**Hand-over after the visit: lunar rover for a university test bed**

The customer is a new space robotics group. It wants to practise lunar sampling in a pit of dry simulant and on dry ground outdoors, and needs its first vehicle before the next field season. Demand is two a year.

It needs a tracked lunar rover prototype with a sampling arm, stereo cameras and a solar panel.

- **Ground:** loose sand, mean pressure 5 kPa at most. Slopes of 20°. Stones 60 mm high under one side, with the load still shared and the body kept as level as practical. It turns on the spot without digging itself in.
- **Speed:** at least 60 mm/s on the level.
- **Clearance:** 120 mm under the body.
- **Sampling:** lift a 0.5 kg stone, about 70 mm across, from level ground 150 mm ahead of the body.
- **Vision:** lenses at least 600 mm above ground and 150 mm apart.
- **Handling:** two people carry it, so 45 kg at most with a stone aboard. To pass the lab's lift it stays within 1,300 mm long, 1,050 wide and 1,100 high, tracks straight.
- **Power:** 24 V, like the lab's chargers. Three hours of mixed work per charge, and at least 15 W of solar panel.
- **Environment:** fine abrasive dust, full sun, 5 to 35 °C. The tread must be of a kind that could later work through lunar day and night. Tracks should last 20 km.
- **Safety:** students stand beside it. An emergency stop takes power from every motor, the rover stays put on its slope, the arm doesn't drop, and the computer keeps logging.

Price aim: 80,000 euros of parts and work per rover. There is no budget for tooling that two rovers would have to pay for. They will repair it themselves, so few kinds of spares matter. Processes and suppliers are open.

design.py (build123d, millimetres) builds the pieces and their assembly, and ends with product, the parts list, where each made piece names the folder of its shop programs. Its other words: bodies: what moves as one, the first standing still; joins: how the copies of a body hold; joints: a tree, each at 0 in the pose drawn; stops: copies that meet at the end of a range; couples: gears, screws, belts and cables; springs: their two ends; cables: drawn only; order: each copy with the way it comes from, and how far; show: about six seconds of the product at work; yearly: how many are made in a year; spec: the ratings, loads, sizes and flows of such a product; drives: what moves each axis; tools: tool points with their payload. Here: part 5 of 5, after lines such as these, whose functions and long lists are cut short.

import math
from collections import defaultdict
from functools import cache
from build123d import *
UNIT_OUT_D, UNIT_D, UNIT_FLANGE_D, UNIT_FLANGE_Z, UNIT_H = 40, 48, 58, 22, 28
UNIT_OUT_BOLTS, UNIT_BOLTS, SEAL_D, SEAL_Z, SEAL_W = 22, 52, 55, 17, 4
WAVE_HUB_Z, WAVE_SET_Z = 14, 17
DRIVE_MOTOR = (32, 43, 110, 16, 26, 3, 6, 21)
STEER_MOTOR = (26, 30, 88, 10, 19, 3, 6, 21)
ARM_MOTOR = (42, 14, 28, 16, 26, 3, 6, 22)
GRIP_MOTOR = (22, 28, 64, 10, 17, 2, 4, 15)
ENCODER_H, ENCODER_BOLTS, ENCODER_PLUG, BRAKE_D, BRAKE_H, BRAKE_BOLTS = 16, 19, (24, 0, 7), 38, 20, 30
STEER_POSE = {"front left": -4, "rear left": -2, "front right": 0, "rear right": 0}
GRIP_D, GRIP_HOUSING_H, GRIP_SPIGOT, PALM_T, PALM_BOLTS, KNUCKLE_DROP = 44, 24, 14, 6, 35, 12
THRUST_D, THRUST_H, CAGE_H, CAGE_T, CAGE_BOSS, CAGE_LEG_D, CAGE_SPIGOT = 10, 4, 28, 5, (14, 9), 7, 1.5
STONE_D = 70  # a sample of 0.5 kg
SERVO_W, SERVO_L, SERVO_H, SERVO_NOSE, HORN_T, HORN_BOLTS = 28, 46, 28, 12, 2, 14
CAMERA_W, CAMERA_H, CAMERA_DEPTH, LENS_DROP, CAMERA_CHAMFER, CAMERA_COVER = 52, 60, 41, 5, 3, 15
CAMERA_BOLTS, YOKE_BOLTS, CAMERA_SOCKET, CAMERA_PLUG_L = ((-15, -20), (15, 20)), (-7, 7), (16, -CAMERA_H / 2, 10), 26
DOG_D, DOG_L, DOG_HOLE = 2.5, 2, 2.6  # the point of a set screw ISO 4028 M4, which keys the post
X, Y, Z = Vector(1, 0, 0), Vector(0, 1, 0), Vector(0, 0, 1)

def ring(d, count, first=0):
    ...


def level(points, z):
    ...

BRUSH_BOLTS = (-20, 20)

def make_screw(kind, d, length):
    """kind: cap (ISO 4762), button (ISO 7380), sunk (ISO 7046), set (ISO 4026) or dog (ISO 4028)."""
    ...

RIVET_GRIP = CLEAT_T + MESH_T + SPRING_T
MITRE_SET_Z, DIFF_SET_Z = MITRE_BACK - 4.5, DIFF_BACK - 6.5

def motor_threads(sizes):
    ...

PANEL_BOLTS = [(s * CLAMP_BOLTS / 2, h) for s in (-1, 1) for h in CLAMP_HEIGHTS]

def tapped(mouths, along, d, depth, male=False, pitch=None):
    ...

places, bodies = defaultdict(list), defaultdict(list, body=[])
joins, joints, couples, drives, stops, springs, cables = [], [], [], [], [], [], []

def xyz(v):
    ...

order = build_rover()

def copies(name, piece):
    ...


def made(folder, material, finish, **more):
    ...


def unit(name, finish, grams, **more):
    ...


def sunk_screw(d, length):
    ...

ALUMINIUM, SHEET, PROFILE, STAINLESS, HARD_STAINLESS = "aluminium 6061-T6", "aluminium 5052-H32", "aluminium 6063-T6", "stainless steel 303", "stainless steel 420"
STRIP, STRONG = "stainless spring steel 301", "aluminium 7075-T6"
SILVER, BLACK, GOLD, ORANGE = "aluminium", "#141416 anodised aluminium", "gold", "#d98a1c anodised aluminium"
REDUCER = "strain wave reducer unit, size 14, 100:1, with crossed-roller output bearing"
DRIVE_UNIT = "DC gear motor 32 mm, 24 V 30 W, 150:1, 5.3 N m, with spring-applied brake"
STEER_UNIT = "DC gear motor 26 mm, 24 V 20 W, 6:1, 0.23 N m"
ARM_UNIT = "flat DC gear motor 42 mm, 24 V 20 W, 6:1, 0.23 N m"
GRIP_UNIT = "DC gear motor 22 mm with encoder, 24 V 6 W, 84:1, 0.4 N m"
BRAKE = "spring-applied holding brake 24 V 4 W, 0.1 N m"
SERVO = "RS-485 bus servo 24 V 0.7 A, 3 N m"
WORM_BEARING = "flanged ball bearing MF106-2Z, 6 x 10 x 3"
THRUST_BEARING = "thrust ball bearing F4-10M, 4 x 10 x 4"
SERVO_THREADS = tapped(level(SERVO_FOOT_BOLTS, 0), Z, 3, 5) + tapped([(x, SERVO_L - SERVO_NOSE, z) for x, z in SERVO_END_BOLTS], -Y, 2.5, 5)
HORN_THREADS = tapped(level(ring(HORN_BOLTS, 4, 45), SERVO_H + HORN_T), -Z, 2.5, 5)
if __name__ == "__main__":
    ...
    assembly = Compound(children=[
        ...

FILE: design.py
        *copies("Set screw M3x3", make_screw("set", 3, 3)),  # Set screw M3x3
        *copies("Set screw M3x4", make_screw("set", 3, 4)),  # Set screw M3x4
        *copies("Set screw M4x8", make_screw("set", 4, 8)),  # Set screw M4x8
        *copies("Set screw M5x10", make_screw("set", 5, 10)),  # Set screw M5x10
        *copies("Set screw M5x6", make_screw("set", 5, 6)),  # Set screw M5x6
        *copies("Dog screw M4x8", make_screw("dog", 4, 8)),  # Dog screw M4x8
        *copies("Sunk screw M2x10", make_screw("sunk", 2, 10)),  # Sunk screw M2x10
        *copies("Sunk screw M2.5x8", make_screw("sunk", 2.5, 8)),  # Sunk screw M2.5x8
        *copies("Sunk screw M3x10", make_screw("sunk", 3, 10)),  # Sunk screw M3x10
        *copies("Sunk screw M3x12", make_screw("sunk", 3, 12)),  # Sunk screw M3x12
        *copies("Sunk screw M3x20", make_screw("sunk", 3, 20)),  # Sunk screw M3x20
        *copies("Sunk screw M3x6", make_screw("sunk", 3, 6)),  # Sunk screw M3x6
        *copies("Sunk screw M3x8", make_screw("sunk", 3, 8)),  # Sunk screw M3x8
        *copies("Sunk screw M4x10", make_screw("sunk", 4, 10)),  # Sunk screw M4x10
        *copies("Sunk screw M4x14", make_screw("sunk", 4, 14)),  # Sunk screw M4x14
    ])

CORNERS = list(STEER_POSE)
product = {
    "name": "Four-crawler lunar rover prototype with sampling arm",
    "yearly": 2,
    "pieces": {
        "Left side plate": made("left_side_plate", ALUMINIUM, SILVER),
        "Cross bar": made("cross_bar", ALUMINIUM, SILVER),
        "Differential bar": made("differential_bar", ALUMINIUM, SILVER),
        "Deck bar": made("deck_bar", ALUMINIUM, SILVER),
        "Pivot housing": made("pivot_housing", ALUMINIUM, SILVER),
        "Stop pin": made("stop_pin", STRONG, SILVER),
        "Right side plate": made("right_side_plate", ALUMINIUM, SILVER),
        "Differential plate": made("differential_plate", ALUMINIUM, SILVER),
        "Bearing block": made("bearing_block", ALUMINIUM, SILVER),
        "Pinion stub": made("pinion_stub", "phosphor bronze", "bronze"),
        "Half shaft": made("half_shaft", "hardened shaft steel", "steel"),
        "Deck spine": made("deck_spine", ALUMINIUM, SILVER),
        "Floor pan": made("floor_pan", SHEET, GOLD),
        "Belly bar": made("belly_bar", ALUMINIUM, SILVER),
        "Battery strap": made("battery_strap", SHEET, SILVER),
        "Power board": made("power_board", "FR4", "green plastic"),
        "Driver board": made("driver_board", "FR4", "green plastic"),
        "Front wall": made("front_wall", SHEET, SILVER),
        "Rear wall": made("rear_wall", SHEET, SILVER),
        "Rear foil": made("rear_foil", "PET", GOLD, flexible=True),
        "Step plate": made("step_plate", SHEET, SILVER),
        "Deck": made("deck", SHEET, SILVER),
        "Step foil": made("step_foil", "PET", GOLD, flexible=True),
        "Deck foil": made("deck_foil", "PET", GOLD, flexible=True),
        "Side foil": made("side_foil", "PET", GOLD, flexible=True),
        "Pivot spacer": made("pivot_spacer", ALUMINIUM, SILVER),
        "Rocker beam": made("rocker_beam", ALUMINIUM, ORANGE),
        "Beam lid": made("beam_lid", SHEET, SILVER),
        "Hub cap": made("hub_cap", ALUMINIUM, SILVER),
        "Gearbox": made("gearbox", ALUMINIUM, SILVER),
        "Left carrier": made("left_carrier", ALUMINIUM, SILVER),
        "Right carrier": made("right_carrier", ALUMINIUM, SILVER),
        "Drive hub": made("drive_hub", ALUMINIUM, SILVER),
        "Bearing spacer": made("bearing_spacer", ALUMINIUM, SILVER),
        "Drive shaft": made("drive_shaft", STAINLESS, "stainless steel"),
        "Axle": made("axle", ALUMINIUM, SILVER),
        "Tensioner axle": made("tensioner_axle", ALUMINIUM, SILVER),
        "Tie rod": made("tie_rod", ALUMINIUM, SILVER),
        "Brush holder": made("brush_holder", ALUMINIUM, SILVER),
        "Roller": made("roller", "acetal (POM)", "#8c9090 plastic"),
        "Inner band": unit("stainless spiral-link wire mesh belting, 65 wide, wire 0.4, 50 turns across, pitch 4.875, 172 spirals laced endless, with 43 drive eyelets, bore 5.4",
                           "stainless steel", 112, material="stainless steel 304", flexible=True),
        "Track spring": made("track_spring", STRIP, "stainless steel", flexible=True),
        "Outer band": unit("stainless spiral-link wire mesh belting, 88 wide, wire 0.4, pitch 4.8, 258 spirals laced endless", "#77766c stainless steel", 76, material="stainless steel 304", flexible=True),
        "Cleat": made("cleat", PROFILE, GOLD),
        "Sprocket": made("sprocket", HARD_STAINLESS, "stainless steel"),
        "Sprocket drum": made("sprocket_drum", ALUMINIUM, SILVER),
        "Idler": made("idler", ALUMINIUM, SILVER),
        "Axle spacer": made("axle_spacer", ALUMINIUM, SILVER),
        "Left cover": made("left_cover", SHEET, "#b9b9c6 paint"),
        "Steering head": made("steering_head", ALUMINIUM, SILVER),
        "Steering shaft": made("steering_shaft", STAINLESS, "stainless steel"),
        "Motor plate": made("motor_plate", ALUMINIUM, SILVER),
        "Steering cup": made("steering_cup", ALUMINIUM, SILVER),
        "Crawler bracket": made("crawler_bracket", ALUMINIUM, SILVER),
        "Right cover": made("right_cover", SHEET, "#b9b9c6 paint"),
        "Joint housing": made("joint_housing", ALUMINIUM, SILVER),
        "Pedestal": made("pedestal", ALUMINIUM, SILVER),
        "Base cap": made("base_cap", ALUMINIUM, SILVER),
        "Arm bracket": made("arm_bracket", ALUMINIUM, SILVER),
        "Link tube": made("link_tube", PROFILE, SILVER),
        "Link eye": made("link_eye", ALUMINIUM, SILVER),
        "Joint drum": made("joint_drum", ALUMINIUM, SILVER),
        "Wrist sleeve": made("wrist_sleeve", ALUMINIUM, SILVER),
        "Wrist drum": made("wrist_drum", ALUMINIUM, SILVER),
        "Forearm tube": made("forearm_tube", PROFILE, SILVER),
        "Collar": made("collar", "PA12", "black plastic"),
        "Gripper housing": made("gripper_housing", ALUMINIUM, SILVER),
        "Palm": made("palm", ALUMINIUM, SILVER),
        "Finger": made("finger", ALUMINIUM, SILVER),
        "Worm cage": made("worm_cage", ALUMINIUM, SILVER),
        "Mast flange": made("mast_flange", ALUMINIUM, BLACK),
        "Mast": made("mast", PROFILE, BLACK),
        "Pan bracket": made("pan_bracket", SHEET, BLACK),
        "Camera bar": made("camera_bar", SHEET, BLACK),
        "Bar foil": made("bar_foil", "PET", GOLD, flexible=True),
        "Camera foil": made("camera_foil", "PET", "chrome", flexible=True),
        "Tilt yoke": made("tilt_yoke", SHEET, SILVER),
        "Post foot": made("post_foot", ALUMINIUM, BLACK),
        "Post": made("post", PROFILE, BLACK),
        "Panel clamp": made("panel_clamp", ALUMINIUM, BLACK),
        "Idler fork": made("idler_fork", ALUMINIUM, SILVER),
        "Nose axle": made("nose_axle", STRONG, SILVER),
        "Take-up spring": made("take_up_spring", "spring steel", "steel"),
        "Steering stop": made("steering_stop", ALUMINIUM, BLACK),
        "Front foil": made("front_foil", "PET", GOLD, flexible=True),
        "Plunger": unit("clevis pin ISO 2341 A 5 x 30", "steel", 5.4, material="stainless steel 304"),
        "Pinion shim": unit("bearing shim ring 22 x 27.8 x 1", "steel", 1.8, material="steel DC01"),
        "Gear shim": unit("shim ring 12 x 23 x 0.5, from a set of 0.3 to 0.7", "steel", 1.2, material="steel DC01"),
        "Circlip": unit("circlip DIN 471 20 x 1.2", "steel", 1.3, material="spring steel", flexible=True),
        "Battery pad": unit("self-adhesive EPDM foam pad 20 x 20 x 3", "black rubber", 0.2, material="foam"),
        "Dowel 4x16": {"bought": "ISO2338 4x16"},
        "Grommet": unit("cable grommet for a 22 hole in a 6 wall", "black rubber", 2, material="rubber EPDM"),
        "Differential gear": unit("hardened steel mitre gear, module 2, 24 teeth, bore 20 with flat", "blackened steel", 125, threads=tapped([(16, 0, DIFF_SET_Z)], -X, 5, 7.5)),
        "Cross pin": unit("hardened and ground shaft 12 h6 x 120", "steel", 106, material="hardened shaft steel"),
        "Lead bush": unit("push-in cable bush for a 16 hole", "black plastic", 1, material="PA6"),
        "Clinch nut M3": {"bought": "CLINCH M3"},
        "Standoff": {"bought": "STANDOFF M3x8"},
        "Battery": unit("lithium-ion battery 24 V 10 Ah, 30 A (7 cells in series) with protection board, balancer, thermistor and fuse", "#24407a plastic", 1900),
        "Computer": unit("fanless computer 12 V 10 W with RS-485, two camera ports, four analogue inputs, a switched and a watchdog output", "black paint", 380),
        "Attitude sensor": unit("inertial attitude sensor 5 V", "#c86018 paint", 40),
        "Radio": unit("radio modem 2.4 GHz 5 V 1 W", "aluminium", 90),
        "Stop button": unit("latching emergency stop button 22 mm, 24 V 3 A, two openers", "red plastic", 45, threads=tapped([(0, 0, 0)], -Z, 22, 14, True, 1)),
        "Panel nut M22": unit("panel nut M22", "steel", 8.0, threads=tapped([(0, 0, 0)], Z, 22, 4, pitch=1)),
        "Main switch": unit("toggle main switch 30 V 20 A, M12 bush", "chrome", 30, threads=tapped([(0, 0, 8)], -Z, 12, 10, True, 1)),
        "Panel nut M12": unit("panel nut M12", "steel", 2.0, threads=tapped([(0, 0, 0)], Z, 12, 3, pitch=1)),
        "Charge socket": unit("keyed charging socket M12, 30 V 4 A", "steel", 12, threads=tapped([(0, 0, 0)], -Z, 12, 10, True, 1)),
        "Aerial": unit("stub aerial 2.4 GHz on an SMA bulkhead", "black plastic", 10, threads=tapped([(0, 0, 0)], -Z, 6.3, 12, True, 0.7)),
        "Panel nut SMA": unit("panel nut SMA", "steel", 0.4, threads=tapped([(0, 0, 0)], Z, 6.3, 2, pitch=0.7)),
        "Clinch nut M4": {"bought": "CLINCH M4"},
        "Arm socket": unit("keyed circular panel socket M20, 37 pins, 3 A", "black plastic", 25, threads=tapped([(0, 0, 0)], -Z, 20, 12, True, 1) + tapped([(0, 0, 20)], -Z, 16, 12, pitch=1)),
        "Panel nut M20": unit("panel nut M20", "steel", 4.4, threads=tapped([(0, 0, 0)], Z, 20, 3, pitch=1)),
        "Rocker buffer": unit("polyurethane sleeve 12 x 16 x 32, 90 Shore A", "black rubber", 3.4, material="TPU"),
        "Key 6x28": unit("parallel key DIN 6885 A 6 x 6 x 28", "steel", 7.6, material="steel C45"),
        "Loom clip": unit("self-adhesive cable saddle 18 x 18", "white plastic", 2, material="PA6"),
        "Dowel 3x10": {"bought": "ISO2338 3x10"},
        "Shaft seal": unit("radial shaft seal 22 x 32 x 5 NBR", "black rubber", 3, material="rubber NBR"),
        "Key 4x12": unit("parallel key DIN 6885 A 4 x 4 x 12", "steel", 1.4, material="steel C45"),
        "Key 4x20": unit("parallel key DIN 6885 A 4 x 4 x 20", "steel", 2.4, material="steel C45"),
        "Drive gear": unit("hardened steel bevel gear, module 1.25, 36 teeth, bore 12 with keyway", "blackened steel", 80),
        "Wide washer M5": unit("washer ISO 7093 M5", "steel", 1.5, material="stainless steel 304"),
        "Wide washer M4": unit("washer ISO 7093 M4", "steel", 0.8, material="stainless steel 304"),
        "Brush": unit("nylon strip brush 60 x 9 in an aluminium back", "black plastic", 7, threads=tapped([(0, 0, z) for z in BRUSH_BOLTS], X, 3, 4.5)),
        "Rivet": {"bought": f"RIVET 2x{RIVET_GRIP:g}"},
        "Nut M3": {"bought": "ISO4032 M3"},
        "Steering mitre gear": unit("hardened steel mitre gear, module 1, 20 teeth, bore 6 with flat", "blackened steel", 17, threads=tapped([(7, 0, MITRE_SET_Z)], -X, 3, 4.5)),
        "Wave generator": unit(REDUCER, "steel", 35, threads=tapped([(6, 0, WAVE_SET_Z)], -X, 3, 3.5)),

        "Flexspline": unit(REDUCER, "steel", 95, threads=tapped(level(ring(UNIT_OUT_BOLTS, 6), 0), Z, 4, 8)),
        "Reducer case": unit(REDUCER, "steel", 150, threads=tapped(level(ring(UNIT_BOLTS, 8, 22.5), UNIT_H), -Z, 3, 6)),
        "Steering motor": unit(STEER_UNIT, "black paint", 190, threads=motor_threads(STEER_MOTOR)),
        "Steering motor shaft": unit(STEER_UNIT, "steel", 24),
        "Encoder": unit("multi-turn absolute kit encoder without battery, SSI, 3.3 V, in a cap with a keyed 8-pin socket, 3 A, and six feed-through terminals", "black plastic", 18),
        "Joint seal": unit("radial shaft seal 48 x 55 x 4 NBR", "black rubber", 5, material="rubber NBR"),
        "Sensor rod": unit("brass pin 3 h9 x 118", "brass", 7, material="brass C360"),
        "Sensor magnet": unit("NdFeB sensor magnet 6 x 3, magnetised across its diameter", "chrome", 0.6),
        "Angle sensor": unit("absolute magnetic angle sensor, 12 bit, 3.3 V, sealed, with keyed socket", "black plastic", 15),
        "Drive motor": unit(DRIVE_UNIT, "black paint", 435, threads=motor_threads(DRIVE_MOTOR)),
        "Drive motor shaft": unit(DRIVE_UNIT, "steel", 30),
        "Drive pinion": unit("hardened steel bevel pinion, module 1.25, 18 teeth, hub 15 m5, bore 6 with flat", "blackened steel", 41),
        "Arm motor": unit(ARM_UNIT, "black paint", 140, threads=motor_threads(ARM_MOTOR)),
        "Arm motor shaft": unit(ARM_UNIT, "steel", 10),
        "Base plug": unit("keyed push-in plug, 8 pins, with a round boot", "black plastic", 8),
        "Straight plug": unit("keyed push-in plug, 8 pins, 3 A, straight", "black plastic", 3),
        "Angled plug": unit("keyed push-in plug, 8 pins, 3 A, angled", "black plastic", 4),
        "Brake": unit(BRAKE, "black paint", 80, threads=tapped(level(ring(ENCODER_BOLTS, 2, 90), BRAKE_H), -Z, 2.5, 6)),
        "Brake disc": unit(BRAKE, "steel", 14),
        "Forearm grommet": unit("rubber grommet sleeve for a 10 hole", "black rubber", 0.2, material="rubber EPDM"),
        "Gripper motor": unit(GRIP_UNIT, "steel", 100, threads=motor_threads(GRIP_MOTOR)),
        "Gripper motor shaft": unit(GRIP_UNIT, "steel", 8),
        "Worm": unit("hardened steel worm shaft, module 0.8, one start, journals 6 h5 and bore 4 with flat to order", "steel", 13),
        "Worm wheel": unit("worm wheel of aluminium bronze CuAl10Ni, module 0.8, 24 teeth, 8 wide, bored to order", "bronze", 16),
        "Dowel 2.5x14": {"bought": "ISO2338 2.5x14"},
        "Dowel 4x20": {"bought": "ISO2338 4x20"},
        "Thrust bearing": unit(THRUST_BEARING, "steel", 1),
        "Thrust washer": unit(THRUST_BEARING, "steel", 0.5),
        "Arm plug": unit("keyed circular plug with M16 screw lock, 37 pins, 3 A", "steel", 35, threads=tapped([(0, 0, 20)], -Z, 16, 9, True, 1)),
        "Pan servo": unit(SERVO, "black plastic", 70, threads=SERVO_THREADS),
        "Pan horn": unit(SERVO, "black plastic", 10, threads=HORN_THREADS),
        "Mast grommet": unit("slit rubber grommet sleeve for a 14 hole", "black rubber", 0.9, material="rubber EPDM"),
        "Mast bush": unit("push-in cable bush for a 16 hole, 25 long", "black plastic", 1.6, material="PA6"),
        "Tilt servo": unit(SERVO + " with idler", "grey plastic", 70, threads=SERVO_THREADS),
        "Tilt horn": unit(SERVO + " with idler", "aluminium", 12, threads=HORN_THREADS + tapped(level(ring(HORN_BOLTS, 4, 45), -HORN_T), Z, 2.5, 5)),
        "Camera": unit("C-mount camera 12 V 2 W with keyed socket", "#14142a paint", 130, threads=tapped([CAMERA_SOCKET], Y, 8, 6, pitch=1) + tapped(level(CAMERA_BOLTS, 0), Z, 3, 6) + tapped([(0, -LENS_DROP, CAMERA_DEPTH)], -Z, 25.4, 8, pitch=0.794)),
        "Camera plug": unit("keyed M8 plug, 8 pins", "#d8601c plastic", 6, threads=tapped([(0, 0, 0)], -Z, 8, 5, True, 1)),
        "Lens": unit("C-mount lens 12 mm", "black paint", 60, threads=tapped([(0, 0, 0)], -Z, 25.4, 4, True, 0.794)),
        "Post cap": unit("ribbed tube plug 25 with cable hole", "black plastic", 3, material="LDPE"),
        "Solar panel": unit("solar panel 20 W on sandwich board, 440 x 330, with a 29.4 V charge regulator in its junction box", "#17333a paint", 520, threads=tapped(level(PANEL_BOLTS, 0), Z, 4, 5)),
        "Bearing 6000 inner ring": {"bought": "BEARING 6000"},
        "Bearing 6000 outer ring": {"bought": "BEARING 6000"},
        "Bearing 6004 inner ring": {"bought": "BEARING 6004"},
        "Bearing 6004 outer ring": {"bought": "BEARING 6004"},
        "Bearing 6800 inner ring": {"bought": "BEARING 6800"},
        "Bearing 6800 outer ring": {"bought": "BEARING 6800"},
        "Bearing 6804 inner ring": {"bought": "BEARING 6804"},
        "Bearing 6804 outer ring": {"bought": "BEARING 6804"},
        "Bearing 686 inner ring": {"bought": "BEARING 686"},
        "Bearing 686 outer ring": {"bought": "BEARING 686"},
        "Bearing 6902 inner ring": {"bought": "BEARING 6902"},
        "Bearing 6902 outer ring": {"bought": "BEARING 6902"},
        "Bearing MF106 inner ring": unit(WORM_BEARING, "steel", 0.3),
        "Bearing MF106 outer ring": unit(WORM_BEARING, "steel", 0.5),
        "Button screw M3x10": {"bought": "ISO7380 M3x10"},
        "Button screw M3x12": {"bought": "ISO7380 M3x12"},
        "Button screw M3x5": {"bought": "ISO7380 M3x5"},
        "Button screw M3x6": {"bought": "ISO7380 M3x6"},
        "Button screw M3x8": {"bought": "ISO7380 M3x8"},
        "Button screw M5x12": {"bought": "ISO7380 M5x12"},
        "Cap screw M2.5x16": {"bought": "ISO4762 M2.5x16"},
        "Cap screw M2.5x10": {"bought": "ISO4762 M2.5x10"},
        "Cap screw M2.5x6": {"bought": "ISO4762 M2.5x6"},
        "Cap screw M2.5x8": {"bought": "ISO4762 M2.5x8"},
        "Cap screw M3x12": {"bought": "ISO4762 M3x12"},
        "Cap screw M3x16": {"bought": "ISO4762 M3x16"},
        "Cap screw M3x20": {"bought": "ISO4762 M3x20"},
        "Cap screw M3x25": {"bought": "ISO4762 M3x25"},
        "Cap screw M3x40": {"bought": "ISO4762 M3x40"},
        "Cap screw M3x8": {"bought": "ISO4762 M3x8"},
        "Cap screw M4x10": {"bought": "ISO4762 M4x10"},
        "Cap screw M4x12": {"bought": "ISO4762 M4x12"},
        "Cap screw M4x16": {"bought": "ISO4762 M4x16"},
        "Cap screw M4x20": {"bought": "ISO4762 M4x20"},
        "Cap screw M4x50": {"bought": "ISO4762 M4x50"},
        "Cap screw M6x16": {"bought": "ISO4762 M6x16"},
        "Set screw M10x12": {"bought": "ISO4026 M10x12"},
        "Set screw M3x3": {"bought": "ISO4026 M3x3"},
        "Set screw M3x4": {"bought": "ISO4026 M3x4"},
        "Set screw M4x8": {"bought": "ISO4026 M4x8"},
        "Set screw M5x10": {"bought": "ISO4026 M5x10"},
        "Set screw M5x6": {"bought": "ISO4026 M5x6"},
        "Dog screw M4x8": unit("set screw with dog point ISO 4028 M4x8", "steel", 0.5, material="stainless steel 304", threads=tapped([(0, 0, 0)], -Z, 4, 8 - DOG_L, True)),
        "Sunk screw M2x10": sunk_screw(2, 10),
        "Sunk screw M2.5x8": sunk_screw(2.5, 8),
        "Sunk screw M3x10": sunk_screw(3, 10),
        "Sunk screw M3x12": sunk_screw(3, 12),
        "Sunk screw M3x20": sunk_screw(3, 20),
        "Sunk screw M3x6": sunk_screw(3, 6),
        "Sunk screw M3x8": sunk_screw(3, 8),
        "Sunk screw M4x10": sunk_screw(4, 10),
        "Sunk screw M4x14": sunk_screw(4, 14),
    },
    "bodies": dict(bodies),
    "joins": joins,
    "joints": joints,
    "couples": couples,
    "stops": stops,
    "springs": springs,
    "drives": drives,
    "tools": [{"on": "Palm-1", "at": xyz((places["Palm"][0] * Pos(0, 0, -PALM_T - CAGE_H - STONE_D / 2)).position), "payload_kg": 0.5}],
    # Rails. CELL: battery, 24 V 30 A, on an XT60 plug; all motors' peaks together are 26 A. Charger and solar panel, 29.4 V each, feed it through diodes and a 5 A fuse.
    # FEED 1 to 3 (left 7.9 A, right 7.9 A, arm 8.6 A at the peak): CELL through a 10 A fuse, a 16 A relay and a 13 A Mini-Fit contact each.
    # LOGIC: CELL through a 3 A fuse of its own and the main switch, so it stays on in a stop or an overload; converters make from it
    # 12 V 2 A (computer, cameras) and 5 V 2 A (radio, and the bias of the RS-485 bus).
    # COIL: LOGIC through the stop button's first opener. The computer's watchdog switches it on to PRECHARGE, which fills each FEED through
    # 22 ohms and is the plus of the relays' coils; a second transistor, with its source on ground, is their return. The computer reads
    # COIL and each FEED back, and closes the relays only if the feeds were dead and have risen, and after a stop only at the operator's reset.
    # CONTROL: LOGIC through the button's second opener; on each driver board it gives 5 V and 3.3 V (controller, encoders, angle sensors).
    # Without it the bridges sleep and the brakes set, even behind a welded relay.
    # Left and right driver board: bridges 1, 2 steer rear, front (4 mm loom, with encoder and angle sensor);
    # bridges 3, 4 drive rear, front (7 mm loom, with encoder and brake). Each bridge bears 3.6 A; 1 to 4 limit at the motors'
    # peak of 1.9 A, and 5 at the gripper's 0.5 A.
    # Each brake (0.17 A) has a 0.5 A fuse on its driver board, so every core that leaves the body for a motor or brake is fused or limited under 3 A.
    # Arm driver board, through 36 of the 37 pins of the plug on the step, with one 4 mm lead to each axis: bridge 2 wrist, 5 gripper
    # (6 cores each), 1 base, 3 shoulder, 4 elbow (8 cores each, with the brake). Each encoder has one plug and one cable; short leads join motor,
    # brake and angle sensor to its terminals.
    # The servos hang on FEED 2 behind a 2 A fuse and a relay of their own on the power board, whose coil is on CONTROL,
    # so a stop cuts them off even if the relay of FEED 2 has welded. They are on the RS-485 bus, through the mast;
    # cameras and attitude sensor plug into the computer.
    "cables": cables,
    "order": order,
    "show": [
        {"move": {"shoulder": 8, "tilt": -40, **{f"{c} drive": 180 for c in CORNERS}}, "seconds": 1.2},
        {"move": {"grip": 28}, "seconds": 0.8},
        {"move": {"shoulder": 70, "elbow": 20, "arm base": 40, "wrist": 90, "pan": 30, "tilt": -15}, "seconds": 1.6},
        {"move": {"pan": -40, "tilt": 0, **{f"{c} steer": 20 if "front" in c else -20 for c in CORNERS}, **{f"{c} drive": 450 for c in CORNERS}}, "seconds": 1.4},
        {"move": {"shoulder": 8, "elbow": 0, "arm base": 0, "wrist": 0, "pan": 0, **{f"{c} steer": 0 for c in CORNERS}}, "seconds": 1.4},
        {"move": {"grip": 0}, "seconds": 0.6},
    ],
    "spec": {"grams": 35000, "volts": 24},
}
